Film crews and surveyors want to fly an SLR camera with a zoom lens where a crane or a helicopter is too slow or too dear. They need a heavy-lift camera quadcopter that comes home with the camera after one motor fails. It works in dry weather from grass or gravel and travels in a flight case. Landing gear must stay out of the picture. No fault in the camera equipment may cut off the flight controls.

Dealers sell it fitted out, hang their own equipment from its rails and do the repairs, so common spares and easy access matter. It is a premium product: cost comes after flight time and reliability. The maker is a small light-metal workshop. Its machines cannot cut fibre laminate, and the yearly number pays for no hard moulds.

| Target or limit | Value |
|---|---|
| Yearly number | 80 |
| Take-off mass with batteries and camera | 11 kg at most |
| Camera | 1.6 kg; 47 N in a pull-out |
| Supply | 22.2 V |
| Hover | 10 min, at 1,850 W at most |
| Full lift | 1.8 times take-off weight or more |
| One motor lost | its corner still carries its share |
| Greatest span in flight | 1,550 mm |
| Plan size in the case, propellers and landing gear off | 800 × 800 mm |
| Landing | 180 N on each side, a quarter of it as outward drag |
| Camera movement | pan 300° or more; tilt to straight down |
| Level view clear of landing gear | to 20° above level |
| Camera screw | 1/4-20 UNC, ISO 1222 |
| Equipment rails | two, 12 mm round, 155 mm apart |

---

**What has to be lifted**

The mass budget is frame and booms 2.0 kg, motors, propellers and controllers 2.4, landing gear, rails and tray 1.5, electronics 0.4, cables 0.5, batteries 2.8, gimbal 1.6 and camera 1.6. That makes 12.8 kg, over the 11 kg limit, so I size everything for 12.8 kg. Each corner carries 12.8 × 9.81 / 4 = 31.4 N in hover.

**Eight propellers inside 1,550 mm**

Four single rotors leave nothing at a corner whose motor stops. Eight separate booms cure that, but with 457 mm propellers the motors must stand at least 457 / (2 sin 22.5°) = 597 mm from the centre, a span of 1,651 mm. So each of four booms carries two motors, one above and one below, turning opposite ways. With the motors 450 mm out, the propellers span 1,357 mm and neighbouring tips clear by 179 mm.

Ideal hover power for a pair is 31.4^1.5 / √(2 × 1.225 × 0.164) = 278 W. At an assumed 54% overall efficiency, four pairs take about 2,060 W. Two 10 Ah packs hold 444 Wh, and 80% of that lasts 10 minutes. Propellers of 15 inches would need about 2,470 W and last under 9, so I take 18 inches.

I expect 65 N from a pair at 6,300 rpm. Hover then needs 6,300 × √(31.4 / 65) = 4,400 rpm. The estimated propeller torque is 0.9 N m at full speed and 0.43 N m in hover, against the motor's 0.95 peak and 0.6 rated. The drive is direct, so there is no reducer.

**Booms that don't fold**

With propellers and legs off, the frame measures 720 mm across the motor plates. It fits the case, so a folding hinge at the most heavily loaded section would gain nothing.

Each boom is a 25 × 1 mm tube in 6061-T6. Full thrust acts 297 mm beyond the root clamp: 65 × 297 × 12.5 / 5,438 = 44 MPa, against a yield of 240. The section left by the cable slots near the tip sees about 28 MPa. The tip rises 1.5 mm.

One 1.5 mm hub plate could not take that 19.3 N m: over a 40 mm strip it would see about 1,290 MPa. Two plates 35 mm apart carry it as a push and a pull of some 530 N. Split clamps 80 mm apart join boom and plates, and a pin stops the boom twisting.

**Legs that lock without their actuator**

Fixed legs would stand in a panning camera's view. These swing out 80°, which lifts the skids to about the lower propellers' level. From the lens, the nearest skid end then lies 23° above level.

The landing load turns a leg outward with about 29 N m. An actuator working directly on the 24 mm crank would see 1,200 N, and its screw holds 100 N unpowered. Instead the actuator slides two acetal shoes along slots in the cheek plates, and two links tie the shoes to the crank. With the leg down, the links stand 3° past square to the slots. The 1,200 N goes into the cheeks, and only 1,200 × sin 3° = 63 N presses the rod's eye on a fixed stop. Holding a leg up takes about 0.8 N m / 23.4 mm = 34 N, against 75 N rated.

The legs are titanium tube, 25 × 0.8 mm, at 67 MPa where they leave the socket. Aluminium at 1 mm would save about 30 g a leg, but scraped titanium needs no coating.

**Keeping the camera still**

Gear backlash would show in the picture, so three hollow-shaft motors drive pan, roll and tilt directly. They give 0.6 N m rated. A camera 50 mm off its axis would take 0.78 N m, so three slides balance it: 24 mm in height, 30 sideways and 50 fore and aft. Leads pass through the shafts, and end stops replace slip rings: pan is ±170°, and tilt runs from 30° up to 90° down.

In the pull-out, with the camera at the far end of its side slide, the cradle's slotted upright sees 67 MPa, the pan arm about 20 MPa, and the worst bearing, in the roll motor, about 660 N from the camera alone.

Eight silicone balls of 7.5 N/mm, rated for 1.25 kg each, carry the 3.2 kg of gimbal and camera. In a 3 g pull-out each carries 12 N, 2.4 times the rating of softer balls of 3 N/mm, which bear 500 g. The stiffer ones give √(60,000 / 3.2) / 2π = 22 Hz, three tenths of the rotors' 73 Hz. They pass on about 1 / ((73 / 22)² − 1) = 10% of the vibration in hover, where the softer ones would pass 4%. Four slack ties catch the gimbal if the balls tear.

**Batteries as ballast**

The packs lie on a tray under the equipment rails. Slackened, its posts slide 25 mm each way, which balances craft and payload fore and aft without added weight.

**Power that a camera fault can't cut**

Hover draws about 93 A. Each pack has its own keyed 150 A plug. One distribution board feeds the eight 40 A controllers and six outlets, each outlet with its own fuse. Two outlets supply two separate 5 V regulators, and the flight controller runs on either. Gimbal and payload have outlets of their own. The flight controller's signal lead to the payload board ends there in an optocoupler, as a plain lead could carry a supply voltage back into the flight controller. The motor circuits have no fuse, and the packs have no cut-out, which would drop the craft.

**Eighty a year in a metal shop**

Plates are laser-cut, many of them from 1.5 mm 6061, with slots and tabs that place the cage's ribs. One milled clamp half serves booms, compass mast and gimbal: 50 a craft, or 4,000 a year, which pays for good jigs. Booms, rails and skids are sawn tube. The gimbal arms are 6063, bent soft at 50 mm radius and then aged. Hoods, cable guards and plug holders are nylon printed from powder, which needs no mould and no supports. The dome is polycarbonate, vacuum-formed, with draft down to its flange. Motors, controllers, actuators, bearings and packs are bought.

**Built upside down**

The top plate lies inverted and takes the distribution board and the speed controllers, then the leg units and booms. Phase leads run inside the booms and plug in at the hub. The supply leads are soldered while the hub lies open, and the bottom plate closes it without carrying a soldered lead. Avionics, cage and dome follow, then tray, rails, legs, packs and gimbal. Propellers and battery plugs come last.

For service, four thumb screws free the dome, a 96 mm hatch opens on the fuses and solder joints once packs and tray are off, a speed controller slides out through the open rim when it is unplugged, unsoldered and untied, and one ball-lock pin frees each leg. Most screws, nuts, dowels and clips are common standard sizes.

**Against the brief**

- Yearly number: met; no piece needs a hard mould. The three FR4 boards are fibre laminate, so a board maker must cut them.
- Mass: missed, 12.8 kg against 11. Packs of 8 Ah save 0.56 kg, but at 12.24 kg the craft would still draw about 1,930 W and empty them in under 9 minutes. So they wait until the other 1.24 kg has come off frame, landing gear and gimbal, whose strength then needs new sums.
- Camera, 1.6 kg and 47 N: cradle at 67 MPa of 160, camera plate at 47 × 38 / 96 = 19 of 240 and pan arm at 20 of 170 hold by calculation. The roll motor's bearing has yet to be checked against its static rating, with the gimbal's own weight added. With gimbal and camera at 3 g each silicone ball carries 11.8 N, against a rating of 1.25 kg or 12.3 N, and stretches about 1.6 mm. That takes an even share; the worst ball's load has to be worked out from the gimbal's centre of mass. With so little to spare the balls are still to be tested, both in a pull-out and for the vibration that they pass on.
- Supply, 22.2 V: met, with 6S packs of 6 × 3.7 V.
- Hover time: 10 minutes calculated, to be tested. Hover power: missed, about 2,060 W. At 11 kg it falls to 2,060 × (11 / 12.8)^1.5 = 1,640 W, and 8 Ah packs still last 10 minutes.
- Full lift: 260 / 126 = 2.06 times the weight, to be tested.
- One motor lost: the other should give at least 32 N against 31. It then runs above its rated torque, so the pilot must land at once. To be tested. With 1 N to spare the craft could fall; at 11 kg the share is 27 N, which leaves 5. Whether the motor bears the 0.9 × 27 / 32 = 0.76 N m for a flight home needs a bench run. As that is above the 0.6 rated, the flight home counts as missed until the craft has motors rated for it.
- Span: met, 1,390 mm of 1,550 across the raised skids' ends.
- Case: met, 720 × 720 mm in 800 × 800.
- Landing: the tightest piece calculated is the shoes' pin, at 224 of 275 MPa. Hub plates and nylon skid tees await a drop test.
- Camera movement: met, 340° of pan for the 300° asked, and 90° down.
- Clear view: met, 23° against 20°.
- Camera screw and rails: met, 1/4-20 UNC, and two 12 mm rails 155 mm apart.
- Camera faults: shorts and overloads are held off by the separate fuses and supplies. A supply voltage that reaches the signal lead on the payload board should stop at the optocoupler, which is still to be tested. The leg actuators are fed from the payload board, so a fault there can leave the legs up: they need a fused outlet and a 12 V regulator of their own.
- Dry field use: to be tested. Hoods keep dirt off the leg units, but neither these nor the motors are sealed.
- Cost: not costed.

One weakness remains in the booms. With 0.62 kg at the tip they ring at about 42 Hz, below hover speed, so the rotors pass through that resonance as they spin up. Before release, the controllers' lowest speed in flight must be set above 42 × 60 = 2,520 rpm, and a tied-down spin-up must show that the booms bear the passage.

I have yet to work the weight saving into the model that follows. That, the tests of silicone balls and optocoupler, the motor's rating and bench run, and the other points left open above hold up its release.

design.py (build123d, millimetres) builds the pieces and their assembly, and ends with product, the parts list, where each made piece names the folder of its shop programs. Its other words: bodies: what moves as one, the first standing still; joins: how the copies of a body hold; joints: a tree, each at 0 in the pose drawn; stops: copies that meet at the end of a range; loops: pins that close a linkage; cables: drawn only; order: each copy with the way it comes from, and how far; show: about six seconds of the product at work; yearly: how many are made in a year; spec: the ratings, loads, sizes and flows of such a product; drives: what moves each axis; tools: tool points with their payload; balances: it walks, flies, swims or balances. Part 1 of 3:

FILE: design.py
"""A coaxial heavy-lift camera quadcopter, ready to fly. Its nose, with the yellow booms, points to -y."""

import math
from collections import defaultdict

from build123d import *



def sin(degrees):
    return math.sin(math.radians(degrees))


def cos(degrees):
    return math.cos(math.radians(degrees))


def polar(radius, degrees):
    return radius * cos(degrees), radius * sin(degrees)


def corners(x, y):
    return [(x, y), (-x, y), (-x, -y), (x, -y)]


# Screws
M3, M4, M3_CLEAR, M4_CLEAR = 3, 4, 3.2, 4.5
CORE = {M3: 2.5, M4: 3.3}  # tap drills
TAP_DEPTH, TAP_RUNOUT = 8, 2
SQUEEZE = 0.6  # how much soft sleeves, plugs and bushes give, on the diameter

# Booms and their split clamps; u runs out along a boom and v across it
BOOM_ANGLES = (45, 135, 225, 315)  # the last two are yellow
MOTOR_U = 450
BOOM_D, BOOM_WALL, BOOM_START, BOOM_END = 25, 1, 60, 485
STACK, CLAMP_L, CLAMP_W, CLAMP_GAP, CLAMP_CORNER, BOLT_V = 35, 40, 10, 0.6, 0.5, 16
ROOT_CLAMPS_U = (68, 148)
TIP_CLAMP_U = 27  # to each side of the motor
PIN_D, PIN_L, ARM_PIN_L, PIN_SEAT, PIN_HOLE = 3, 8, 12, 2.98, 3.1  # keeps a boom or a gimbal arm from twisting
PINS_U = (ROOT_CLAMPS_U[0], MOTOR_U - TIP_CLAMP_U)
LEAD_SLOT_U, LEAD_SLOT_L, LEAD_SLOT_W, GUARD_WALL, GUARD_LIP, GUARD_T = 397, 27, 14.4, 1.2, 2, 1.2

# Hub; heights count from the booms' plane
HUB_R, PLATE = 158, 1.5
INNER = STACK / 2
OUTER = INNER + PLATE
TAIL_Y, TAIL_W, TAIL_ROOT_W, TAIL_CORNER = 186, 44, 76, 8
TAIL_VENT, TAIL_VENT_L, TAIL_VENT_W, TAIL_VENT_ANGLE = (40, 136), 26, 6, 55
SPACER_D, SPACER_R = 6, 152
BETWEEN = [22.5 + 45 * k for k in range(8)]  # the angles of rim spacers and cage ribs
GROMMET_HOLE, GROMMET_BORE, GROMMET_D, GROMMET_LIP = 16, 12, 19, 2
SIGNAL_GROMMET_Y, POWER_GROMMET_Y, BOTTOM_GROMMET_Y = 56, 80, 108  # each fore and aft
HATCH_D, WINDOW_D, WINDOW_Y = 96, 30, 76  # the hatch opens on the distribution board's fuses, sockets and solder joints
VENT_D, VENT_U, VENT_V = 28, 102, 48  # air for the speed controllers
DOME_VENT_D, DOME_VENT_X = 20, 73  # air for the boards under the dome
NUT_HOLE = 4.2  # for the dome's self-clinching nuts
LEAD_HOLE, LINING = 12, 1  # a hole that passes a light's plug, and the wall of its bush

# Motors: four M3 on a 25 circle, and a propeller seat with a 4 mm pilot and two M3 12 apart
MOTOR_PLATE_D, MOTOR_RELIEF, MOTOR_PCD = 84, 11, 25
LEAD_NOTCH_U, LEAD_NOTCH_W, PLATE_VENT_R, PLATE_VENT_W, PLATE_VENT_ARC = 36, 12, 31, 6, 44
MOTOR_D, MOTOR_H, BASE_D, BASE_T, TUBE_D = 52, 37.5, 44, 4.5, 16
STATOR_D, STATOR_Z, STATOR_H, TEETH, POLES, AIR_GAP = 44, 10, 17, 12, 14, 0.3
RING_Z, RING_H, RING_T = 8, 21, 1.5
BELL_T, SPOKES, SPOKE_W, BELL_WINDOW_R = 5, 5, 3.5, (10.5, 19)
BEARING_D, BEARING_W, BEARINGS_Z = 11, 4, (1.5, 23)  # 694ZZ
SHAFT_D, SEAT_D, PROP_SCREW_PITCH, PROP_TAP, OUTLET_Z = 4, 19, 12, 6.5, 3.5
BASE_VENT_R, BASE_VENT_D, BASE_VENT_ANGLES = 16, 8, (0, 90, 270)
PROP_HUB_D, PROP_HUB_T, CAP_D, CAP_T = 22, 5, 20, 2
BLADE = [(8.5, 12, 4, 0), (22, 19, 4, 10), (40, 31, 3.7, 19), (64, 41, 3.4, 20), (96, 43, 3, 15), (132, 38, 2.6, 11),
         (166, 32, 2.2, 8.5), (194, 24, 1.8, 7), (214, 17, 1.3, 6.5), (224, 11, 1, 6), (228.5, 5, 0.7, 6)]  # 18 x 6.1 inch: radius, chord, thickness, angle

# Speed controllers and boards
ESC_U, ESC_V, ESC_L, ESC_W, ESC_H = 104, 40, 55, 25, 10
FINS, FIN_PITCH, FIN_H = 7, 3.5, 2
BULLET_D, BULLET_DEPTH, BULLET_SLEEVE_D, BULLET_L, BULLET_PITCH = 3.5, 8, 5, 10, 6  # the phase leads' plugs
TIE_U, TIE_W, TIE_T, TIE_SLOT_L, TIE_SLOT_W = 112, 3.6, 1.2, 6.6, 2.2
VOLTS = 22.2
BOARD_T, BOARD_GAP = 1.6, 6
POWER_BOARD_R, POWER_BOARD_T, POWER_BOARD_HOLE_R = 46, 2, 39
POWER_BOARD_HOLES = [polar(POWER_BOARD_HOLE_R, a) for a in range(0, 360, 90)]
ESC_PADS_UV, ESC_PAD_HOLE = ((38, 8), (36, 17)), 2.4  # plus, minus
PACK_PADS, PACK_PAD_HOLE = ((5.5, -7), (5.5, 7)), 5.5  # plus, minus; one pair to each side
OUTLETS = {"feed A": (-9, 28), "feed B": (-1.5, 28), "payload": (7.5, 28), "gimbal": (0, -28), "right light": (11, -28), "left light": (-11, -28)}  # seen from above
AUX_X, AUX_L, AUX_W, AUX_GAP, BOARD_CORNER = 62, 40, 54, 10, 3  # the regulator board lies on the left, the payload board on the right
AUX_HOLES = corners(16, 23)
REGULATOR_SOCKETS = {"feed A": (-15, 14), "5 V A": (15, 11.5), "feed B": (-15, -5), "5 V B": (15, -7.5)}
PAYLOAD_SOCKETS = {"payload": (-6.5, 22), "video": (5.5, 22), "right leg": (15, 8), "left leg": (15, -1), "controller": (-15, -10), "gimbal": (0, -22)}
SOCKET_H, GIMBAL_SOCKET_H = 4.2, 8  # JST GH and JST XA; both latch
OPTO_BOX = (9, 12, SOCKET_H)  # the optocoupler has the payload board's socket for the flight controller in it

# Avionics
DAMPERS, DAMPER_HOLE, DAMPER_H, DAMPER_D, DAMPER_WALL = corners(26.5, 20), 6, 10, 12, 2
DECK_L, DECK_W, DECK_CORNER, CROWN_HOLE = 68, 56, 8, 18
CONTROLLER_BOX, PORT, PORTS, PORT_PITCH, PORT_Y, SIDE_PORT = (42, 64, 16), (4.2, 9.5, 5), 8, 4.8, 25, (15, 8)  # a row of ports at each end, and two at each side
SENSOR_BOX, SENSOR_X, SENSOR_HOLE = (12, 14, 23), 140, 7.2
RECEIVER_BOX, RECEIVER_Y = (44, 26, 12), 132
AERIAL_X, AERIAL_Y, AERIAL_L, AERIAL_THREAD, AERIAL_STUD, AERIAL_HOLE = 134, 40, 90, 6, 7, 6.2  # the aerials hang under the hub, where the pilot sees them
VIDEO_BOX, VIDEO_Y, VIDEO_SCREW_X, VIDEO_EAR, VIDEO_FINS, VIDEO_SLOT = (56, 26, 10), 138, 33, (10, 2), 6, (22, 2.2, 6)

# Cage and dome; heights count from the top plate
DOME_R, DOME_H, DOME_SINK, DOME_WALL, DOME_FOOT = 100, 121, 13, 1.2, 4
FLANGE_R, DOME_SCREW_U, DOME_LUG_R, DOME_WASHER_T = 107, 112, 7, 1
DOME_TAB_Y, DOME_TAB_W = 126, 10  # lifts the dome, and marks its nose
CROWN_D, CROWN_Z, PILLAR_U = 112, 93, 48
CROWN_HOLES = ((46, 4, 0, 8), (33, 8, 22.5, 6))  # circle's radius, count, first angle, diameter
RIB_OUTER, RIB_INNER = ((95, 0), (85, 48), (55, CROWN_Z)), ((83, 0), (71, 48), (40, CROWN_Z))
TAB_L, TAB_H, TAB_SLOT_W, RELIEF_R = 6, PLATE - 0.2, PLATE + 0.3, 1.1
HOOP_Z, HOOP_R, HOOP_W, HOOP_LAP_R = 47, 77, 11, 74.5  # hoop and ribs cross in half laps
GNSS_D, GNSS_H = 50, 11
MAST_U, MAST_L, COMPASS_D, COMPASS_H, JAM_NUT_H = 178, 58, 48, 13, 1.5
STATUS_Y, STATUS_BOX = 166, (30, 28, 8)
LIGHT_R, LIGHT_W, LIGHT_H, LIGHT_WALL, LIGHT_ARC, LIGHT_ANGLE = 138, 20, 10, 1.2, 26, 21.5  # the angle counts from the nose
LIGHT_SCREW_ARC, LIGHT_WIRE_ARC, STRIP_ARC, STRIP_W, STRIP_T, PILOT_D, BOSS_D = 13, 8, 16, 8, 2, 2.3, 7
LEDS, LED_W, LED_ARC = 5, 5, 15

# Retracts; x runs outward
HOOD_PLAN = [(110, 0), (111, 18), (118, 34), (138, 45), (160, 42), (179, 33), (201, 31), (219, 31), (229.5, 23), (231, 0)]  # x, half width
HOOD_ROWS, HOOD_WALL = [(9, 0), (20, 0), (30, 1), (37, 4), (40, 8)], 1.6  # height, inset
HOOD_SCREWS_X = (134, 172)
PIVOT_X, PIVOT_Z, PIVOT_D, PIVOT_BOSS_R = 188, -29, 6, 9
CHEEK_X, CHEEK_Y, CHEEK_T, CHEEK_KNEE_X, CHEEK_BROW_X, CHEEK_GUSSET_X = 112, 19, 6, 162, 208, 210
CHEEK_NOSE_X, CHEEK_NOSE_Z, CHEEK_CHIN_Z = 231, 4, -15
CHEEK_SCREWS_X, CHEEK_TAP, CHEEK_WINDOW = (117, 150), 9, (134, -5, 22, 14)
# The down-lock: the actuator runs two shoes along slots in the cheeks, and links tie them to the knuckle's crank. With the leg down the links
# stand past square to the slots, so a landing presses the shoes on the cheeks and the rod's eye on the stop, and the actuator carries none of it.
LINK_L, LINK_W, LINK_T, LINK_BOSS_R, LOCK_ANGLE = 30, 8, 3, 5.5, 3
SHOE_L, SHOE_T, SLOT_W, SLOT_CORNER, SLOT_SPARE, SHOE_PLAY, STOP_D = 14, 9, 10, 2.2, 1, 0.1, 10
CRANK_R, LEG_SWING, CRANK_BOSS_R, CRANK_T, CRANK_FLANK = 24, 80, 6, 19, 20
KNUCKLE_W, KNUCKLE_CORNER, SOCKET_FLOOR, SOCKET_L, SOCKET_D, NECK_Z = 29.6, 11, 11, 41, 25.2, 25
RELEASE_X, RELEASE_Z = -2, 40  # the holes line up with the leg on the socket's floor, and off centre only with the leg the right way round
RELEASE_D, RELEASE_HOLE, RELEASE_LEG_HOLE, RELEASE_GRIP, RELEASE_L, RELEASE_BALL_R, RELEASE_OVER = 6, 6.1, 6.2, 30, 37, 1.1, 7
BUSH_D, BUSH_L, BUSH_FLANGE_D, BUSH_T = 8, 6, 12, 1
ANCHOR_X, ANCHOR_Z, ANCHOR_T, FORK_W, EYE_W, EYE_D = 55.5, -3, 10, 16, 8, 4
ANCHOR_WINDOW_H, RUNNING_PLAY, SIDE_PLAY, END_PLAY = 14, 0.03, 0.2, 0.4
ACTUATOR_L, ACTUATOR_W, ACTUATOR_H, ROD_D, ROD_L, ROD_EYE_R = 100, 20, 18, 9, 90, 7.5
PIVOT_PIN = (PIVOT_D, 2 * CHEEK_Y + CHEEK_T + END_PLAY, 10, 5, 0.75)  # shank, grip, head, and the groove of a DIN 6799 clip; the shoes have the same pin
LINK_PIN = (PIVOT_D, CRANK_T + 2 * (SIDE_PLAY + LINK_T) + END_PLAY, *PIVOT_PIN[2:])
EYE_PIN = (EYE_D, FORK_W + END_PLAY, 7, 3.2, 0.65)
PIN_HEAD_T, PIN_TAIL, PIN_CHAMFER = 1.5, 1.5, 0.3
PLUG_X, PLUG_Y, PLUG_Z, PLUG_W, PLUG_H, PLUG_L, POLE_PITCH, PLUG_GRIP = 172, 45, -7, 13, 27, 24, 13.5, 0.05  # two 8 mm contacts
HOLDER_Z, HOLDER_L, HOLDER_WALL, HOLDER_SCREW_X, HOLDER_FOOT_T, HOLDER_FOOT_W = 10, 14, 2, 12, 5, 12
PACK_LEAD_D, HOOK_Z, HOOK_PITCH, HOOK_MOUTH = 6, -55.5, 6.2, 5  # the pack's two leads are pressed into a hook, which keeps them out of the propellers

# Legs: a straight, a long bow and a straight
LEG_D, LEG_WALL, LEG_LEAN, LEG_TOP_L, LEG_R, LEG_BOW, LEG_FOOT_L = 25, 0.8, 17, 50, 900, 22, 40
TEE_D, TEE_DEPTH, TEE_L, TEE_SLEEVE_D, TEE_DROP, TEE_BOLT_Z, TEE_BOSS_L, PRINT_PLAY = 33, 35, 70, 23, 11, 18, 35, 0.3
SKID_D, SKID_WALL, SKID_L, CUSHION_D, CUSHION_L, CUSHION_Y, SKID_CAP_L = 16, 1, 480, 28, 70, 180, 15

# Payload rails, 12 mm at 155 centres, and the batteries under them
RAIL_D, RAIL_WALL, RAIL_L, RAIL_X, RAIL_DROP, RAIL_GRIP, RAIL_CHAMFER = 12, 1, 300, 77.5, 20, 0.8, 0.6
COLLAR_D, COLLAR_W = 24, 8
HANGER_Y, HANGER_W, HANGER_T, HANGER_R, HANGER_BORE, HANGER_SCREW_X = 105, 24, 8, 11, 16, 8
POST_Y, POST_T, POST_W, POST_R, POST_L, SLIT_W, EAR_W, EAR_H, PINCH_Z, POST_BORE, POST_TAP = 70, 8, 10, 9.5, 56.5, 3, 16, 15.5, 11, 12.1, 10
TRAY_W, TRAY_L, TRAY_CORNER, TRAY_WINDOW, TRAY_WINDOW_Y = 176, 190, 10, (34, 44), 73
PACK_X, PACK_BOX, PACK_LEAD_Y = 31.5, (58, 165, 64), -78
PACK_MAT = (56, 160, 1)  # keeps a pack's soft skin off the tray
STRAP_Y, STRAP_W, STRAP_T, STRAP_SLOT_W = 42, 20, 1.2, 3
BUFFER_D, BUFFER_H, BUFFER_HOLE, BUFFER_WALL, BUFFER_Y = 18, 18, 8, 2.5, 14  # eight soft balls, one to each side of a post: the gimbal swings on them at 22 Hz, three tenths of the rotors' rate
TETHER, TETHER_HOLE, TETHER_SLACK = (74, 41), 4.5, 5  # four loose ties catch the gimbal if its isolators tear

# Gimbal and camera
SPIDER_T, SPIDER_ARM_W, SPIDER_R, SPIDER_TONGUE, SPIDER_PAD, SPIDER_PAD_Y = 3, 18, 38, (50, 86), (19, 59), 64.5
GIMBAL_BOX, GIMBAL_BOX_Y = (44, 30, 11), -68
GIMBAL_MOTOR_D, GIMBAL_MOTOR_H, GIMBAL_PCD, GIMBAL_BORE, GIMBAL_END_T = 69, 24, 30, 12, 5.5
GIMBAL_STATOR_D, GIMBAL_STATOR_Z, GIMBAL_STATOR_H, GIMBAL_TEETH, GIMBAL_SLOT = 62, 8, 8, 24, (12, 1.6)
GIMBAL_BEARING, GIMBAL_BEARINGS_Z = (15, 24, 5), (1.5, 13)  # 6802ZZ
MOTOR_SOCKET, MOTOR_SOCKET_R, SOCKET_WINDOW = (5, 11, 4), 28, (15, 9)  # on the stator's back, clear of its lug
LOOM_HOLE, LUG_T, LUG_W, LUG_CLAMPS = 14, 5, 42, (34, 62)
ARM_END, ARM_BEND_R, ARM_WALL, ARM_BUSH_L = 26, 50, 1.5, 6
PAN_ARM, ROLL_ARM = (160, 140), (130, 120)  # from the corner to the two motors' axes
PAN_RANGE, ROLL_RANGE, TILT_RANGE = [-170, 170], [-35, 35], [-30, 90]
END_POST_R, END_POST_L, END_EAR_W, END_BUFFER_D, END_BUFFER_L, END_ANGLE = 48, 15, 12, 8, 8, 10  # each lug's buffer meets a post 1.6 degrees past the range
CRADLE_T, CRADLE_BEND_R, CRADLE_W, CRADLE_Y, CRADLE_L, CRADLE_TOP = 4, 4, 36, -38, 142, 24
CRADLE_SCREW_DROP, SLIDE_PITCH = 8, 24  # two screws clamp each slide
RISE_TRAVEL, SIDE_TRAVEL, FORE_TRAVEL = 24, 30, 50  # the camera is balanced up and down, sideways, and fore and aft
CAMERA_PLATE_T, CAMERA_PLATE_W, CAMERA_PLATE_Y, CAMERA_PAD = 4, 44, (-52, 66), (12, 76, 1)
CAMERA_X, CAMERA_Y, CAMERA_DROP, CAMERA_BOX, LENS_D, LENS_L, LENS_Z = -28, 31, 46, (140, 62, 98), 78, 105, 47
TRIPOD_D, TRIPOD_CLEAR = 6.35, 6.6  # 1/4-20 UNC, ISO 1222
IMU_R, IMU_BOX, IMU_SEAT_W = 30, (22, 16, 8), 18
WASHER_T = 0.8

# Places that follow from the sizes
FOOT_LEAN = LEG_LEAN - LEG_BOW
FOOT_X = PIVOT_X + (SOCKET_FLOOR + LEG_TOP_L) * sin(LEG_LEAN) + LEG_R * (cos(FOOT_LEAN) - cos(LEG_LEAN)) + (LEG_FOOT_L + TEE_DROP) * sin(FOOT_LEAN)
FOOT_Z = PIVOT_Z - (SOCKET_FLOOR + LEG_TOP_L) * cos(LEG_LEAN) - LEG_R * (sin(LEG_LEAN) - sin(FOOT_LEAN)) - (LEG_FOOT_L + TEE_DROP) * cos(FOOT_LEAN)
LEG_KNEE = LEG_R * (cos(LEG_BOW) - 1), -LEG_TOP_L - LEG_R * sin(LEG_BOW)
LEG_HOLES = [(RELEASE_X, SOCKET_FLOOR - RELEASE_Z, RELEASE_LEG_HOLE), (*(k - v for k, v in zip(LEG_KNEE, polar(LEG_FOOT_L - TEE_BOLT_Z, 90 - LEG_BOW))), M3_CLEAR)]
BOOM_Z = CUSHION_D / 2 - FOOT_Z
CHEEK_GAP = 2 * CHEEK_Y - CHEEK_T
CRANK_ANGLE = math.degrees(math.asin((ANCHOR_Z - LINK_L * cos(LOCK_ANGLE) - PIVOT_Z) / CRANK_R))  # from the level, and negative, as the crank points a little below it with the leg down
CRANK, CRANK_UP = polar(CRANK_R, CRANK_ANGLE - LEG_LEAN), polar(CRANK_R, CRANK_ANGLE + LEG_SWING)  # on the knuckle, and from the pivot with the leg up
SHOE_OUT = PIVOT_X + CRANK_R * cos(CRANK_ANGLE) + LINK_L * sin(LOCK_ANGLE)
SHOE_IN = PIVOT_X + CRANK_UP[0] - math.sqrt(LINK_L ** 2 - (ANCHOR_Z - PIVOT_Z - CRANK_UP[1]) ** 2)
STROKE, STOP_X = round(SHOE_OUT - SHOE_IN, 1), SHOE_OUT + ROD_EYE_R + STOP_D / 2
HOLDER_SCREWS = [(HOLDER_SCREW_X, 0), (-HOLDER_SCREW_X, 0)]
RAIL_Z = -OUTER - RAIL_DROP
TRAY_Z = RAIL_Z - POST_L
SPIDER_Z = TRAY_Z - PLATE - BUFFER_H - SPIDER_T
TETHER_W, TETHER_H = TRAY_W / 2 - TETHER[0] - TIE_T / 2, TRAY_Z - SPIDER_Z + TETHER_SLACK
MOUNT = GIMBAL_MOTOR_H + LUG_T + INNER  # from a gimbal motor's far face to the axis of an arm
GIMBAL_Z = SPIDER_Z - MOUNT - PAN_ARM[1]
ROLL_ARM_Y = PAN_ARM[0] - MOUNT - LUG_T - INNER
TILT_Y = ROLL_ARM_Y - ROLL_ARM[1]
TILT_X = ROLL_ARM[0] - MOUNT  # the face of the tilt motor's rotor
CRADLE_X, CRADLE_DROP = TILT_X - LUG_T, CAMERA_DROP + CAMERA_PAD[2] + CAMERA_PLATE_T
CRADLE_SCREWS = [(CRADLE_Y, CRADLE_SCREW_DROP + sign * SLIDE_PITCH / 2) for sign in (1, -1)]
PLATE_SCREWS = [(sign * SLIDE_PITCH / 2, CRADLE_Y) for sign in (1, -1)]
LUG_POST, PAN_POST = (END_POST_R, 0), (0, -END_POST_R)
ROLL_EARS = (90 + ROLL_RANGE[0] - END_ANGLE, 90 + ROLL_RANGE[1] + END_ANGLE)
TILT_EARS = (TILT_RANGE[0] - END_ANGLE, TILT_RANGE[1] + END_ANGLE)
ISOLATORS = [(x, y + dy) for x, y in corners(RAIL_X, POST_Y) for dy in (BUFFER_Y, -BUFFER_Y)]
TOP_GROMMETS = [(0, sign * y) for y in (SIGNAL_GROMMET_Y, POWER_GROMMET_Y) for sign in (1, -1)]
BOTTOM_GROMMETS = [(0, BOTTOM_GROMMET_Y), (0, -BOTTOM_GROMMET_Y)]
AERIALS, VIDEO_SCREWS = [(AERIAL_X, AERIAL_Y), (-AERIAL_X, AERIAL_Y)], [(VIDEO_SCREW_X, VIDEO_Y), (-VIDEO_SCREW_X, VIDEO_Y)]
MOTOR_SCREWS = [polar(MOTOR_PCD / 2, a) for a in BOOM_ANGLES]
GIMBAL_SCREWS = [polar(GIMBAL_PCD / 2, a) for a in BOOM_ANGLES]
DOME_SCREWS = [polar(DOME_SCREW_U, a) for a in BOOM_ANGLES]
PILLARS = [polar(PILLAR_U, a) for a in BOOM_ANGLES]
PROP_SCREWS = [(PROP_SCREW_PITCH / 2, 0), (-PROP_SCREW_PITCH / 2, 0)]
LUG_BOLTS = [(u, v) for u in LUG_CLAMPS for v in (BOLT_V, -BOLT_V)]
ROOT_BOLTS = [(u, v) for u in ROOT_CLAMPS_U for v in (BOLT_V, -BOLT_V)]
CHEEK_SCREWS = [(sign * x, y) for sign in (1, -1) for x in CHEEK_SCREWS_X for y in (CHEEK_Y, -CHEEK_Y)]
FRAME_SCREWS = [*(polar(SPACER_R, a) for a in BETWEEN), *CHEEK_SCREWS, (ANCHOR_X, 0), (-ANCHOR_X, 0)]
HANGER_SCREWS = [(x + dx, y) for x, y in corners(RAIL_X, HANGER_Y) for dx in (HANGER_SCREW_X, -HANGER_SCREW_X)]
AUX_SCREWS = [(sign * AUX_X + x, y) for sign in (-1, 1) for x, y in AUX_HOLES]
LIGHT_ANGLES = (270 + LIGHT_ANGLE, 270 - LIGHT_ANGLE)
LIGHT_SCREWS = [polar(LIGHT_R, a + da) for a in LIGHT_ANGLES for da in (LIGHT_SCREW_ARC, -LIGHT_SCREW_ARC)]
LIGHT_WIRES = [polar(LIGHT_R, 270 + sign * (LIGHT_ANGLE - LIGHT_WIRE_ARC)) for sign in (1, -1)]

UP, DOWN = (Align.CENTER, Align.CENTER, Align.MIN), (Align.CENTER, Align.CENTER, Align.MAX)
CUT = Mode.SUBTRACT


def holes(points, d):
    """Round holes in the open sketch."""
    with Locations(*points):
        Circle(d / 2, mode=CUT)


def tapped(places, d=M3, depth=TAP_DEPTH):
    """Blind tapped holes in the open part, each down its place's z."""
    with Locations(*places):
        Cylinder(d / 2, depth, align=DOWN, mode=CUT)
        Cylinder(CORE[d] / 2, depth + TAP_RUNOUT, align=DOWN, mode=CUT)


def turned(points):
    """The half section (radius, height) of a round piece."""
    with BuildSketch(Plane.XZ) as half:
        with BuildLine():
            Polyline(*points, close=True)
        make_face()
    return half.sketch


def arc_slot(radius, arc, width):
    """A curved slot that lies evenly about +x."""
    with BuildSketch() as slot:
        SlotArc(Edge.make_circle(radius, start_angle=-arc / 2, end_angle=arc / 2), width)
    return slot.sketch


def tube(d, wall, length):
    with BuildPart() as part:
        with BuildSketch():
            Circle(d / 2)
            Circle(d / 2 - wall, mode=CUT)
        extrude(amount=length / 2, both=True)
    return part.part


def case(size, corner=3, edge=1):
    """The housing of a bought module, standing on z = 0."""
    with BuildPart() as part:
        with BuildSketch():
            RectangleRounded(size[0], size[1], corner)
        extrude(amount=size[2])
        fillet(part.edges().group_by(Axis.Z)[-1], edge)
    return part.part


# Hub and booms

def hub_holes():
    """The screw holes that both hub plates have."""
    holes(FRAME_SCREWS, M3_CLEAR)
    with PolarLocations(0, 4, BOOM_ANGLES[0]):
        holes(ROOT_BOLTS, M3_CLEAR)


def make_top_plate():
    with BuildPart() as plate:
        with BuildSketch() as outline:
            Circle(HUB_R)
            root = math.sqrt(HUB_R ** 2 - (TAIL_ROOT_W / 2) ** 2) - 1
            Polygon((TAIL_ROOT_W / 2, root), (TAIL_W / 2, TAIL_Y), (-TAIL_W / 2, TAIL_Y), (-TAIL_ROOT_W / 2, root), align=None)
            fillet(outline.vertices().filter_by(lambda v: v.Y > root - 1), TAIL_CORNER)
            for sign in (1, -1):
                with Locations((sign * TAIL_VENT[0], TAIL_VENT[1])):
                    SlotOverall(TAIL_VENT_L, TAIL_VENT_W, rotation=sign * TAIL_VENT_ANGLE, mode=CUT)
            hub_holes()
            holes([*POWER_BOARD_HOLES, *AUX_SCREWS, *LIGHT_SCREWS, *PILLARS], M3_CLEAR)
            holes([(sign * HOOD_SCREWS_X[0], y) for sign in (1, -1) for y in (CHEEK_Y, -CHEEK_Y)], M3_CLEAR)
            holes(DOME_SCREWS, NUT_HOLE)
            holes([*LIGHT_WIRES, (0, STATUS_Y)], LEAD_HOLE)
            holes(DAMPERS, DAMPER_HOLE)
            holes(TOP_GROMMETS, GROMMET_HOLE)
            holes([(DOME_VENT_X, 0), (-DOME_VENT_X, 0)], DOME_VENT_D)
            with PolarLocations(RIB_INNER[0][0] + TAB_L / 2, len(BETWEEN), BETWEEN[0]):
                SlotCenterToCenter(TAB_L, TAB_SLOT_W, mode=CUT)
            with PolarLocations(TIE_U, 4, BOOM_ANGLES[0]), Locations((0, ESC_V), (0, -ESC_V)), GridLocations(0, ESC_W + TIE_SLOT_W, 1, 2):
                SlotOverall(TIE_SLOT_L, TIE_SLOT_W, mode=CUT)
        extrude(amount=PLATE)
    return plate.part


def make_bottom_plate():
    with BuildPart() as plate:
        with BuildSketch():
            Circle(HUB_R)
            hub_holes()
            holes([*HANGER_SCREWS, *VIDEO_SCREWS], M3_CLEAR)
            holes(AERIALS, AERIAL_HOLE)
            holes(BOTTOM_GROMMETS, GROMMET_HOLE)
            holes([(0, 0)], HATCH_D)
            with PolarLocations(VENT_U, 4, BOOM_ANGLES[0]):
                holes([(0, VENT_V), (0, -VENT_V)], VENT_D)
            holes([(0, WINDOW_Y), (0, -WINDOW_Y)], WINDOW_D)
        extrude(amount=PLATE)
    return plate.part


def make_boom():
    with BuildPart() as boom:
        with BuildSketch(Plane.YZ.offset(BOOM_START)):
            Circle(BOOM_D / 2)
            Circle(BOOM_D / 2 - BOOM_WALL, mode=CUT)
        extrude(amount=BOOM_END - BOOM_START)
        with BuildSketch(), Locations((LEAD_SLOT_U, 0)):
            SlotOverall(LEAD_SLOT_L, LEAD_SLOT_W)
        extrude(amount=BOOM_D, both=True, mode=CUT)
        with Locations(*[(u, 0) for u in PINS_U]):
            Cylinder(PIN_HOLE / 2, BOOM_D, align=DOWN, mode=CUT)
    return boom.part


def make_clamp_half():
    """The tube's axis is x. Two halves leave a gap, so the bolts, at 0.5 N m, squeeze the tube."""
    with BuildPart() as clamp:
        with BuildSketch(Plane.YZ) as profile:
            with Locations((0, -INNER)):
                Rectangle(CLAMP_L, INNER - CLAMP_GAP / 2, align=(Align.CENTER, Align.MIN))
            fillet(profile.vertices().group_by(Axis.Y)[0], CLAMP_CORNER)
            Circle(BOOM_D / 2, mode=CUT)
        extrude(amount=CLAMP_W / 2, both=True)
        with BuildSketch():
            with Locations((0, BOLT_V), (0, -BOLT_V)):
                Circle(M3_CLEAR / 2)
            Circle(PIN_SEAT / 2)
        extrude(amount=-INNER, mode=CUT)
    return clamp.part


def make_motor_plate():
    with BuildPart() as plate:
        with BuildSketch():
            Circle(MOTOR_PLATE_D / 2)
            holes([(0, 0)], MOTOR_RELIEF)
            holes([*MOTOR_SCREWS, *corners(TIP_CLAMP_U, BOLT_V)], M3_CLEAR)
            with PolarLocations(0, 2, 90):
                add(arc_slot(PLATE_VENT_R, PLATE_VENT_ARC, PLATE_VENT_W), mode=CUT)
            with Locations((-LEAD_NOTCH_U, 0)):
                RectangleRounded(LEAD_NOTCH_W, LEAD_NOTCH_W, 2, align=(Align.MAX, Align.CENTER), mode=CUT)
        extrude(amount=PLATE)
    return plate.part


def make_lead_guard():
    """Lines the slot where the phase leads enter the boom."""
    with BuildPart() as guard:
        with BuildSketch():
            SlotOverall(LEAD_SLOT_L + 2 * GUARD_LIP, LEAD_SLOT_W + 2 * GUARD_LIP)
        extrude(amount=BOOM_D)
        Cylinder(BOOM_D / 2, 2 * LEAD_SLOT_L, rotation=(0, 90, 0), mode=CUT)
        with BuildSketch():
            SlotOverall(LEAD_SLOT_L - PRINT_PLAY, LEAD_SLOT_W - PRINT_PLAY)
        extrude(amount=BOOM_D)
        with BuildSketch():
            SlotOverall(LEAD_SLOT_L - PRINT_PLAY - 2 * GUARD_WALL, LEAD_SLOT_W - PRINT_PLAY - 2 * GUARD_WALL)
        extrude(amount=BOOM_D, mode=CUT)
        Cylinder(BOOM_D / 2 - BOOM_WALL, 2 * LEAD_SLOT_L, rotation=(0, 90, 0), mode=CUT)
        Cylinder(BOOM_D / 2 + GUARD_T, 2 * LEAD_SLOT_L, rotation=(0, 90, 0), mode=Mode.INTERSECT)
    return guard.part


def pillar(length, d=SPACER_D):
    """A round spacer, tapped M3 at both ends."""
    with BuildPart() as part:
        Cylinder(d / 2, length, align=UP)
        chamfer(part.edges().filter_by(GeomType.CIRCLE), PIN_CHAMFER)
        tapped([Pos(0, 0, length), Rot(180, 0, 0)])
    return part.part


def make_rim_spacer():
    return pillar(STACK)


def make_cage_pillar():
    return pillar(CROWN_Z)


def make_compass_mast():
    return pillar(MAST_L)


def make_propeller_cap():
    with BuildPart() as cap:
        with BuildSketch():
            Circle(CAP_D / 2)
            holes([(0, 0)], M4_CLEAR)
            holes(PROP_SCREWS, M3_CLEAR)
        extrude(amount=CAP_T)
    return cap.part


# Cage, dome and lights

def make_cage_rib():
    """Lies flat: x is the radius and y the height. The reliefs beside the tabs let the shoulders seat."""
    (foot, _), _, (head, _) = RIB_INNER
    with BuildPart() as rib:
        with BuildSketch():
            with BuildLine():
                ThreePointArc(*RIB_OUTER)
                ThreePointArc(*RIB_INNER)
                Polyline(RIB_INNER[0], (foot, -TAB_H), (foot + TAB_L, -TAB_H), (foot + TAB_L, 0), RIB_OUTER[0])
                Polyline(RIB_INNER[2], (head, CROWN_Z + TAB_H), (head + TAB_L, CROWN_Z + TAB_H), (head + TAB_L, CROWN_Z), RIB_OUTER[2])
            make_face()
            holes([(foot + TAB_L + RELIEF_R, 0), (head + TAB_L + RELIEF_R, CROWN_Z)], 2 * RELIEF_R)
            with Locations((HOOP_LAP_R - HOOP_W / 2, HOOP_Z + TAB_SLOT_W / 2)):
                SlotCenterToCenter(HOOP_W, TAB_SLOT_W, mode=CUT)
        extrude(amount=PLATE)
    return rib.part


def make_cage_hoop():
    with BuildPart() as hoop:
        with BuildSketch():
            Circle(HOOP_R)
            Circle(HOOP_R - HOOP_W, mode=CUT)
            with PolarLocations(HOOP_LAP_R + HOOP_W / 2, len(BETWEEN), BETWEEN[0]):
                SlotCenterToCenter(HOOP_W, TAB_SLOT_W, mode=CUT)
        extrude(amount=PLATE)
    return hoop.part


def make_cage_crown():
    with BuildPart() as crown:
        with BuildSketch():
            Circle(CROWN_D / 2)
            holes([(0, 0)], CROWN_HOLE)
            holes(PILLARS, M3_CLEAR)
            for radius, count, first, d in CROWN_HOLES:
                with PolarLocations(radius, count, first):
                    Circle(d / 2, mode=CUT)
            with PolarLocations(RIB_INNER[2][0] + TAB_L / 2, len(BETWEEN), BETWEEN[0]):
                SlotCenterToCenter(TAB_L, TAB_SLOT_W, mode=CUT)
        extrude(amount=PLATE)
    return crown.part


def dome_section(skin, flange):
    """Half the dome's filled section: skin 0 is its inside, on the forming tool. The ellipse's middle is sunk, for draft."""
    with BuildSketch(Plane.XZ) as half:
        with Locations((0, -DOME_SINK)):
            Ellipse(DOME_R - DOME_WALL + skin, DOME_H + DOME_SINK - DOME_WALL + skin)
        with Locations((0, skin)):
            Rectangle(2 * flange, DOME_SINK, align=(Align.CENTER, Align.MAX))
        with Locations((0, skin - DOME_SINK)):
            Rectangle(flange, 2 * DOME_H, align=Align.MIN, mode=Mode.INTERSECT)
        fillet(half.vertices().filter_by(lambda v: abs(v.Y - skin) < 0.01 and v.X < flange - 1), DOME_FOOT - skin)
    return half.sketch


def make_dome():
    with BuildPart() as dome:
        revolve(dome_section(DOME_WALL, HUB_R), Axis.Z)
        revolve(dome_section(0, HUB_R + 1), Axis.Z, mode=CUT)
        with BuildSketch() as trim:
            Circle(FLANGE_R)
            with PolarLocations(DOME_SCREW_U - DOME_LUG_R, 4, BOOM_ANGLES[0]):
                SlotCenterToCenter(2 * DOME_LUG_R, 2 * DOME_LUG_R)
            with Locations((0, -DOME_TAB_Y / 2)):
                SlotOverall(DOME_TAB_Y, DOME_TAB_W, rotation=90)
            fillet(trim.vertices().filter_by(lambda v: abs(math.hypot(v.X, v.Y) - FLANGE_R) < 0.01 and abs(v.Y) > 1), DOME_FOOT)
            holes(DOME_SCREWS, M3 + 0.5)
        extrude(amount=DOME_H + 1, mode=Mode.INTERSECT)
    return dome.part


def make_avionics_deck():
    with BuildPart() as deck:
        with BuildSketch():
            RectangleRounded(DECK_L, DECK_W, DECK_CORNER)
            holes(DAMPERS, DAMPER_HOLE)
        extrude(amount=PLATE)
    return deck.part


def make_light_cover():
    screws = [polar(LIGHT_R, a) for a in (LIGHT_SCREW_ARC, -LIGHT_SCREW_ARC)]
    with BuildPart() as cover:
        extrude(arc_slot(LIGHT_R, LIGHT_ARC, LIGHT_W), LIGHT_H)
        fillet(cover.edges().group_by(Axis.Z)[-1], 3)
        extrude(arc_slot(LIGHT_R, LIGHT_ARC, LIGHT_W - 3 * LIGHT_WALL), LIGHT_H - 1.5 * LIGHT_WALL, mode=CUT)
        with Locations(*screws):
            Cylinder(BOSS_D / 2, LIGHT_H - LIGHT_WALL, align=UP)
            Cylinder(PILOT_D / 2, LIGHT_H - LIGHT_WALL, align=UP, mode=CUT)
    return cover.part


def make_distribution_board():
    with BuildPart() as board:
        with BuildSketch():
            Circle(POWER_BOARD_R)
            holes(POWER_BOARD_HOLES, M3_CLEAR)
            holes([(sign * x, y) for x, y in PACK_PADS for sign in (1, -1)], PACK_PAD_HOLE)
            with PolarLocations(0, 4, BOOM_ANGLES[0]):
                holes([(u, sign * v) for u, v in ESC_PADS_UV for sign in (1, -1)], ESC_PAD_HOLE)
        extrude(amount=POWER_BOARD_T)
    return board.part


def aux_board():
    with BuildPart() as board:
        with BuildSketch():
            RectangleRounded(AUX_L, AUX_W, BOARD_CORNER)
            holes(AUX_HOLES, M3_CLEAR)
        extrude(amount=BOARD_T)
    return board.part


def make_regulator_board():
    return aux_board()


def make_payload_board():
    return aux_board()


# Retracts and legs

def tangent_point(centre, radius, start, side):
    """Where a line from start touches a circle; side 1 lies anticlockwise of the way from its centre to start."""
    bearing = math.degrees(math.atan2(start[1] - centre[1], start[0] - centre[0]))
    return Vector(centre) + polar(radius, bearing + side * math.degrees(math.acos(radius / math.dist(centre, start))))


def make_retract_cheek():
    """The shoe's slot runs out to the stop in its nose, and the gusset under it carries the pivot."""
    pivot, knee, gusset = (PIVOT_X, PIVOT_Z), (CHEEK_KNEE_X, -INNER), (CHEEK_GUSSET_X, CHEEK_CHIN_Z)
    heel, toe = tangent_point(pivot, PIVOT_BOSS_R, knee, 1), tangent_point(pivot, PIVOT_BOSS_R, gusset, -1)
    with BuildPart() as cheek:
        with BuildSketch(Plane.XZ) as profile:
            with BuildLine():
                Polyline(heel, knee, (CHEEK_X, -INNER), (CHEEK_X, INNER), (CHEEK_BROW_X, INNER), (CHEEK_NOSE_X, CHEEK_NOSE_Z), (CHEEK_NOSE_X, CHEEK_CHIN_Z), gusset, toe)
                RadiusArc(toe, heel, PIVOT_BOSS_R)
            make_face()
            fillet(profile.vertices().filter_by(lambda v: round(v.X, 3) in (CHEEK_KNEE_X, CHEEK_BROW_X, CHEEK_GUSSET_X)), 8)
            fillet(profile.vertices().group_by(Axis.X)[-1], 4)
            with Locations(((SHOE_IN + SHOE_OUT) / 2, ANCHOR_Z)):
                RectangleRounded(STROKE + SHOE_L + 2 * SLOT_SPARE, SLOT_W, SLOT_CORNER, mode=CUT)
            with Locations(CHEEK_WINDOW[:2]):
                RectangleRounded(*CHEEK_WINDOW[2:], 4, mode=CUT)
            holes([(STOP_X, ANCHOR_Z)], M3_CLEAR)
            holes([pivot], PIVOT_D)
            holes([(PLUG_X + x, HOLDER_Z) for x, _ in HOLDER_SCREWS], M3)
        extrude(amount=CHEEK_T / 2, both=True)
        tapped([Pos(x, 0, INNER) for x in (*CHEEK_SCREWS_X, *HOOD_SCREWS_X)], depth=CHEEK_TAP)
        tapped([Pos(x, 0, -INNER) * Rot(180, 0, 0) for x in CHEEK_SCREWS_X], depth=CHEEK_TAP)
    return cheek.part


def make_lock_link():
    """Its waist clears the knuckle's head."""
    ends = [(0, 0), (LINK_L, 0)]
    with BuildPart() as link:
        with BuildSketch() as outline:
            Rectangle(LINK_L, LINK_W, align=(Align.MIN, Align.CENTER))
            with Locations(*ends):
                Circle(LINK_BOSS_R)
            fillet(outline.vertices().filter_by(lambda v: abs(v.Y) > 1), 3)
            holes(ends, PIVOT_D)
        extrude(amount=LINK_T)
    return link.part


def make_slide_shoe():
    with BuildPart() as shoe:
        with BuildSketch():
            RectangleRounded(SHOE_L, SLOT_W - SHOE_PLAY, SLOT_CORNER)
            holes([(0, 0)], PIVOT_D)
        extrude(amount=SHOE_T)
    return shoe.part


def make_leg_stop():
    return pillar(CHEEK_GAP, STOP_D)


def make_actuator_anchor():
    with BuildPart() as anchor:
        with BuildSketch(Plane.YZ):
            RectangleRounded(FORK_W, STACK, 0.5)
            with Locations((0, ANCHOR_Z)):
                RectangleRounded(EYE_W + 2 * SIDE_PLAY, ANCHOR_WINDOW_H, 2.2, mode=CUT)
        extrude(amount=ANCHOR_T / 2, both=True)
        with Locations((0, 0, ANCHOR_Z)):
            Cylinder(EYE_D / 2, FORK_W, rotation=(90, 0, 0), mode=CUT)
        tapped([Pos(0, 0, INNER)])
        with Locations((0, 0, -INNER)):
            Cylinder(M3 / 2, INNER + ANCHOR_Z, align=UP, mode=CUT)
    return anchor.part


def make_leg_knuckle():
    """The pivot is y and the leg's socket points to -z."""
    half, mouth = KNUCKLE_W / 2, -SOCKET_FLOOR - SOCKET_L
    with BuildPart() as knuckle:
        with BuildSketch(Plane.XZ) as head:
            Circle(half)
            Rectangle(KNUCKLE_W, NECK_Z, align=(Align.CENTER, Align.MAX))
        extrude(amount=half, both=True)
        with BuildSketch(Plane.XZ) as crank:
            add(head.sketch_local)
            over = CRANK_ANGLE - LEG_LEAN + math.degrees(math.acos((half - CRANK_BOSS_R) / CRANK_R))
            top, under = (tuple(c + v for c, v in zip(CRANK, polar(CRANK_BOSS_R, a))) for a in (over, CRANK_FLANK - 90))
            root = tuple(c - v for c, v in zip(under, polar(CRANK_R / 2, CRANK_FLANK)))
            Polygon(root, under, top, polar(half, over), align=None)
            with Locations(CRANK):
                Circle(CRANK_BOSS_R)
            fillet(crank.vertices().filter_by(lambda v: abs(v.X - half) < 0.01 and 1 - NECK_Z < v.Y < CRANK[1]), CRANK_BOSS_R)
        extrude(amount=CRANK_T / 2, both=True)
        with BuildSketch(Plane.XY.offset(-NECK_Z)):
            RectangleRounded(KNUCKLE_W, KNUCKLE_W, KNUCKLE_CORNER)
        extrude(amount=mouth + NECK_Z)
        with Locations((0, 0, mouth)):
            Cylinder(SOCKET_D / 2, SOCKET_L, align=UP, mode=CUT)
            Cone(SOCKET_D / 2 + 0.5, SOCKET_D / 2, 0.5, align=UP, mode=CUT)
        with BuildSketch(Plane.XZ):
            Circle(BUSH_D / 2)
            with Locations(CRANK):
                Circle(PIVOT_D / 2)
            with Locations((RELEASE_X, -RELEASE_Z)):
                Circle(RELEASE_HOLE / 2)
        extrude(amount=half, both=True, mode=CUT)
    return knuckle.part


def clip_pin(d, grip, head, groove_d, groove_w):
    """A headed pin for an E-clip; its shank points to -z."""
    r, end, c = (d - RUNNING_PLAY) / 2, -grip - groove_w - PIN_TAIL, PIN_CHAMFER
    with BuildPart() as pin:
        revolve(turned([(0, PIN_HEAD_T), (head / 2, PIN_HEAD_T), (head / 2, 0), (r, 0), (r, -grip), (groove_d / 2, -grip), (groove_d / 2, -grip - groove_w),
                        (r, -grip - groove_w), (r, end + c), (r - c, end), (0, end)]), Axis.Z)
    return pin.part


def make_pivot_pin():
    return clip_pin(*PIVOT_PIN)


def make_link_pin():
    return clip_pin(*LINK_PIN)


def make_actuator_pin():
    return clip_pin(*EYE_PIN)


def hood_outline(z, inset):
    ring = [Vector(x, y, z) for x, y in HOOD_PLAN] + [Vector(x, -y, z) for x, y in HOOD_PLAN[-2:0:-1]]
    inward = [((b - p).normalized() + (p - a).normalized()).normalized().cross(Vector(0, 0, 1)) for a, p, b in zip(ring[-1:] + ring, ring, ring[1:] + ring)]
    run = [0]
    for a, b in zip(ring, ring[1:] + ring):
        run.append(run[-1] + (b - a).length)
    return Face(Wire([Edge.make_spline([p + n * inset for p, n in zip(ring, inward)], periodic=True, parameters=run)]))


def make_retract_hood():
    roof = HOOD_ROWS[-1][0] - HOOD_WALL
    with BuildPart() as hood:
        loft([hood_outline(z, inset) for z, inset in HOOD_ROWS])
        loft([hood_outline(z - HOOD_WALL, inset + HOOD_WALL) for z, inset in HOOD_ROWS], mode=CUT)
        Cylinder(HUB_R + 1, OUTER, align=UP, mode=CUT)  # the skirt stops at the top plate
        for x, seat in zip(HOOD_SCREWS_X, (OUTER, INNER)):
            with Locations((x, CHEEK_Y, seat), (x, -CHEEK_Y, seat)):
                Cylinder(BOSS_D / 2, roof + 0.5 - seat, align=UP)
                Cylinder(M3_CLEAR / 2 + 0.1, roof, align=UP, mode=CUT)
    return hood.part


def make_plug_holder():
    """Its foot lies on z = 0; the socket's sleeve and the hook under it run along x."""
    reach, sleeve, hook = PLUG_Y - CHEEK_Y - CHEEK_T / 2, PLUG_Z - HOLDER_Z, HOOK_Z - HOLDER_Z
    brim, eye = sleeve + PLUG_H / 2 + HOLDER_WALL, PACK_LEAD_D + 2 * PRINT_PLAY
    with BuildPart() as holder:
        with BuildSketch():
            SlotCenterToCenter(2 * HOLDER_SCREW_X, HOLDER_FOOT_W)
            holes(HOLDER_SCREWS, M3_CLEAR + 0.2)
        extrude(amount=HOLDER_FOOT_T)
        with BuildSketch(Plane.YZ):
            with Locations((brim, 0)):
                Rectangle(brim + HOLDER_FOOT_W / 2, reach, align=(Align.MAX, Align.MIN))  # passes under the hood's skirt
            with Locations((hook, reach)):
                Rectangle(sleeve - hook, 2 * HOLDER_WALL, align=(Align.MIN, Align.CENTER))
                SlotCenterToCenter(HOOK_PITCH, eye + 2 * HOLDER_WALL)
                SlotCenterToCenter(HOOK_PITCH, eye, mode=CUT)
                Rectangle(HOOK_MOUTH, eye, align=(Align.CENTER, Align.MAX), mode=CUT)
            with Locations((sleeve, reach)):
                RectangleRounded(PLUG_H + 2 * HOLDER_WALL, PLUG_W + 2 * HOLDER_WALL, 3)
                RectangleRounded(PLUG_H + PRINT_PLAY, PLUG_W + PRINT_PLAY, 1.5, mode=CUT)
        extrude(amount=HOLDER_L / 2, both=True)
    return holder.part


def make_leg():
    """Starts down -z and bows toward -x."""
    with BuildPart() as leg:
        with BuildLine(Plane.XZ) as path:
            Line((0, 0), (0, -LEG_TOP_L))
            CenterArc((-LEG_R, -LEG_TOP_L), LEG_R, 0, -LEG_BOW)
            Line(LEG_KNEE, (LEG_KNEE[0] - LEG_FOOT_L * sin(LEG_BOW), LEG_KNEE[1] - LEG_FOOT_L * cos(LEG_BOW)))
        with BuildSketch():
            Circle(LEG_D / 2)
            Circle(LEG_D / 2 - LEG_WALL, mode=CUT)
        sweep(path=path.wire())
        for x, z, d in LEG_HOLES:
            with Locations((x, 0, z)):
                Cylinder(d / 2, 2 * LEG_D, rotation=(90, 0, 0), mode=CUT)
    return leg.part


def make_skid_tee():
    """The skid's axis is y and the leg's socket opens to +z."""
    with BuildPart() as tee:
        Cylinder(TEE_SLEEVE_D / 2, TEE_L, rotation=(90, 0, 0))
        fillet(tee.edges().filter_by(GeomType.CIRCLE), 1.5)
        revolve(turned([(0, 0), (TEE_SLEEVE_D / 2 - 2, 0), (TEE_D / 2, TEE_DROP), (TEE_D / 2, TEE_DROP + TEE_DEPTH - 3), (TEE_D / 2 - 2, TEE_DROP + TEE_DEPTH), (0, TEE_DROP + TEE_DEPTH)]), Axis.Z)
        Cylinder(BOSS_D / 2 + 0.5, TEE_BOSS_L, rotation=(0, 90, 0))
        with Locations((0, 0, TEE_DROP + TEE_BOLT_Z)):
            Cylinder(BOSS_D / 2 + 0.5, TEE_BOSS_L, rotation=(90, 0, 0))
            Cylinder(M3_CLEAR / 2 + 0.1, TEE_L, rotation=(90, 0, 0), mode=CUT)
        with Locations((0, 0, TEE_DROP)):
            Cylinder((LEG_D + PRINT_PLAY) / 2, TEE_DEPTH, align=UP, mode=CUT)
        Cylinder((SKID_D + PRINT_PLAY) / 2, TEE_L, rotation=(90, 0, 0), mode=CUT)
        Cylinder(M3_CLEAR / 2 + 0.1, TEE_L, rotation=(0, 90, 0), mode=CUT)
    return tee.part


def make_skid():
    with BuildPart() as skid:
        add(tube(SKID_D, SKID_WALL, SKID_L))
        Cylinder(M3_CLEAR / 2, 2 * SKID_D, rotation=(0, 90, 0), mode=CUT)
    return skid.part


# Rails and tray

def make_payload_rail():
    with BuildPart() as rail:
        add(tube(RAIL_D, RAIL_WALL, RAIL_L))
        chamfer(rail.edges().filter_by(GeomType.CIRCLE).group_by(SortBy.RADIUS)[-1], RAIL_CHAMFER)
    return rail.part


def make_rail_hanger():
    with BuildPart() as hanger:
        with BuildSketch(Plane.XZ):
            Circle(HANGER_R)
            Polygon((HANGER_R, 0), (HANGER_W / 2, RAIL_DROP), (-HANGER_W / 2, RAIL_DROP), (-HANGER_R, 0), align=None)
            Circle(HANGER_BORE / 2, mode=CUT)
        extrude(amount=HANGER_T / 2, both=True)
        tapped([Pos(x, 0, RAIL_DROP) for x in (HANGER_SCREW_X, -HANGER_SCREW_X)])
    return hanger.part

def make_tray_post():
    """A slit collar that slides along the rail to balance the craft."""
    with BuildPart() as post:
        with BuildSketch(Plane.XZ) as profile:
            Circle(POST_R)
            Rectangle(POST_W, POST_L, align=(Align.CENTER, Align.MAX))
            Rectangle(EAR_W, EAR_H, align=(Align.CENTER, Align.MIN))
            fillet(profile.vertices().filter_by(lambda v: abs(math.hypot(v.X, v.Y) - POST_R) < 0.01 and abs(v.Y) > 1), 4)
            Circle(POST_BORE / 2, mode=CUT)
            Rectangle(SLIT_W, EAR_H, align=(Align.CENTER, Align.MIN), mode=CUT)
        extrude(amount=POST_T / 2, both=True)
        with BuildSketch(Plane.YZ), Locations((0, PINCH_Z)):
            Circle(M3_CLEAR / 2)
        extrude(amount=EAR_W, mode=CUT)
        with BuildSketch(Plane.YZ), Locations((0, PINCH_Z)):
            Circle(M3 / 2)
        extrude(amount=-EAR_W, mode=CUT)
        tapped([Pos(0, 0, -POST_L) * Rot(180, 0, 0)], M4, POST_TAP)
    return post.part


def make_battery_tray():
    with BuildPart() as tray:
        with BuildSketch():
            RectangleRounded(TRAY_W, TRAY_L, TRAY_CORNER)
            holes(corners(RAIL_X, POST_Y), M4_CLEAR)
            holes(ISOLATORS, BUFFER_HOLE)
            holes(corners(*TETHER), TETHER_HOLE)
            with Locations(*corners(PACK_X + (PACK_BOX[0] + STRAP_SLOT_W) / 2, STRAP_Y)):
                SlotCenterToCenter(STRAP_W + 1, STRAP_SLOT_W, rotation=90, mode=CUT)
            with Locations((0, STRAP_Y), (0, -STRAP_Y)):
                SlotCenterToCenter(STRAP_W + 1, 2 * PACK_X - PACK_BOX[0], rotation=90, mode=CUT)
            with GridLocations(2 * PACK_X, 0, 2, 1):
                RectangleRounded(*TRAY_WINDOW, 6, mode=CUT)
            with Locations(*corners(PACK_X, TRAY_WINDOW_Y)):
                RectangleRounded(TRAY_WINDOW[0], TRAY_WINDOW[1] / 2, 6, mode=CUT)
        extrude(amount=PLATE)
    return tray.part


# Gimbal

def motor_face_holes():
    """Screw and loom holes for a gimbal motor."""
    holes(GIMBAL_SCREWS, M3_CLEAR)
    holes([(0, 0)], LOOM_HOLE)


def ear(angle, width=END_EAR_W):
    """An arm of the open sketch that carries an end stop's post."""
    with PolarLocations(END_POST_R / 2, 1, angle):
        SlotCenterToCenter(END_POST_R, width)
    holes([polar(END_POST_R, angle)], M3_CLEAR)


def make_gimbal_plate():
    with BuildPart() as plate:
        with BuildSketch() as outline:
            Circle(SPIDER_R)
            for sign in (1, -1):
                SlotCenterToCenter(2 * math.hypot(RAIL_X, SPIDER_PAD_Y), SPIDER_ARM_W, rotation=sign * math.degrees(math.atan2(SPIDER_PAD_Y, RAIL_X)))
            with Locations(*corners(RAIL_X, SPIDER_PAD_Y)):
                RectangleRounded(*SPIDER_PAD, 6)
            with Locations((0, -SPIDER_TONGUE[1] / 2)):
                RectangleRounded(*SPIDER_TONGUE, 6)
            fillet(outline.vertices().filter_by(lambda v: 1 < abs(v.Y) < SPIDER_R + 2 and abs(v.X) < SPIDER_R), 4)
            motor_face_holes()
            with Locations((0, -MOTOR_SOCKET_R)):
                RectangleRounded(*SOCKET_WINDOW, 2, mode=CUT)
            holes([PAN_POST], M3_CLEAR)
            holes(ISOLATORS, BUFFER_HOLE)
            holes(corners(*TETHER), TETHER_HOLE)
        extrude(amount=SPIDER_T)
    return plate.part


def lug_plate(ears):
    """Joins a motor, under z = 0, to an arm that lies along x. Without ears, it has its post under the arm."""
    with BuildPart() as lug:
        with BuildSketch() as outline:
            Rectangle(LUG_CLAMPS[1] + CLAMP_W / 2 + 1, LUG_W, align=(Align.MIN, Align.CENTER))
            fillet(outline.vertices().group_by(Axis.X)[-1], 3)
            Circle(LUG_W / 2)
            for angle in ears:
                ear(angle)
            if not ears:
                holes([LUG_POST], M3_CLEAR)
            motor_face_holes()
            holes(LUG_BOLTS, M3)
            holes([(LUG_CLAMPS[0], 0)], PIN_HOLE)
        extrude(amount=LUG_T)
    return lug.part


def make_gimbal_lug():
    return lug_plate(())


def make_roll_lug():
    return lug_plate(ROLL_EARS)


def arm_holes(first, second):
    """Mouth and way of an arm's pin holes: outside the bend on its first leg, and inside on its second."""
    return [((first - LUG_CLAMPS[0], -BOOM_D / 2, 0), (0, 1, 0)), ((BOOM_D / 2, second - LUG_CLAMPS[0], 0), (-1, 0, 0))]


def bent_arm(first, second):
    """A quarter bend with its corner at the origin and its legs along +x and +y."""
    with BuildPart() as arm:
        with BuildLine() as path:
            FilletPolyline((first - ARM_END, 0), (0, 0), (0, second - ARM_END), radius=ARM_BEND_R)
        with BuildSketch(Plane.YZ.offset(first - ARM_END)):
            Circle(BOOM_D / 2)
            Circle(BOOM_D / 2 - ARM_WALL, mode=CUT)
        sweep(path=path.wire())
        for mouth, inward in arm_holes(first, second):
            with Locations(Plane(mouth, z_dir=inward)):
                Cylinder(PIN_HOLE / 2, BOOM_D / 2, mode=CUT)
    return arm.part


def make_pan_arm():
    return bent_arm(*PAN_ARM)


def make_roll_arm():
    return bent_arm(*ROLL_ARM)


def make_tilt_plate():
    """Lies on the tilt motor's rotor, with x to the rear and y down. The cradle slides on its pad, and the sensor sits on its wide ear."""
    with BuildPart() as plate:
        with BuildSketch():
            Circle(LUG_W / 2)
            with Locations((CRADLE_Y - CRADLE_W / 2, CRADLE_SCREW_DROP)):
                RectangleRounded(CRADLE_W / 2 - CRADLE_Y, LUG_W - 2, 6, align=(Align.MIN, Align.CENTER))
            ear(TILT_EARS[0], IMU_SEAT_W)
            ear(TILT_EARS[1])
            motor_face_holes()
            holes(CRADLE_SCREWS, M4)
        extrude(amount=LUG_T)
    return plate.part


def cradle_cheek():
    """The upright of the camera cradle above its bend; its slot sets the camera's height."""
    low = CRADLE_BEND_R - CRADLE_DROP
    with BuildSketch() as cheek:
        with Locations((CRADLE_Y, low)):
            Rectangle(CRADLE_W, CRADLE_TOP - low, align=(Align.CENTER, Align.MIN))
        fillet(cheek.vertices().group_by(Axis.Y)[-1], 8)
        with Locations((CRADLE_Y, -CRADLE_SCREW_DROP)):
            SlotCenterToCenter(SLIDE_PITCH + RISE_TRAVEL, M4_CLEAR, rotation=90, mode=CUT)
    return cheek.sketch


def cradle_shelf():
    """The shelf beyond the bend; the camera plate slides along its slot to balance the roll axis."""
    with BuildSketch() as shelf:
        with Locations((-CRADLE_T - CRADLE_BEND_R, CRADLE_Y)):
            Rectangle(CRADLE_L - CRADLE_T - CRADLE_BEND_R, CRADLE_W, align=(Align.MAX, Align.CENTER))
        fillet(shelf.vertices().group_by(Axis.X)[0], 8)
        with Locations((CAMERA_X - CRADLE_X, CRADLE_Y)):
            SlotCenterToCenter(SLIDE_PITCH + SIDE_TRAVEL, M4_CLEAR, mode=CUT)
    return shelf.sketch


def make_camera_cradle():
    """The tilt axis is x, and the tilt plate lies on x = 0."""
    with BuildPart() as cradle:
        extrude(Plane.YZ * cradle_cheek(), CRADLE_T, dir=(-1, 0, 0))
        extrude(Plane.XY.offset(-CRADLE_DROP) * cradle_shelf(), CRADLE_T, dir=(0, 0, -1))
        with BuildSketch(Plane.XZ.offset(-CRADLE_Y)), Locations((-CRADLE_T - CRADLE_BEND_R, CRADLE_BEND_R - CRADLE_DROP)):
            Circle(CRADLE_BEND_R + CRADLE_T)
            Circle(CRADLE_BEND_R, mode=CUT)
            Rectangle(CRADLE_W, CRADLE_W, align=(Align.MIN, Align.MAX), mode=Mode.INTERSECT)
        extrude(amount=CRADLE_W / 2, both=True)
    return cradle.part


def make_camera_plate():
    """The camera slides along its slot to balance the tilt axis, which lies over y = 0."""
    front, back = CAMERA_PLATE_Y
    with BuildPart() as plate:
        with BuildSketch():
            with Locations((0, (front + back) / 2)):
                RectangleRounded(CAMERA_PLATE_W, back - front, 6)
            with Locations((0, CAMERA_Y)):
                SlotCenterToCenter(FORE_TRAVEL, TRIPOD_CLEAR, rotation=90, mode=CUT)
            holes(PLATE_SCREWS, M4)
        extrude(amount=CAMERA_PLATE_T)
    return plate.part
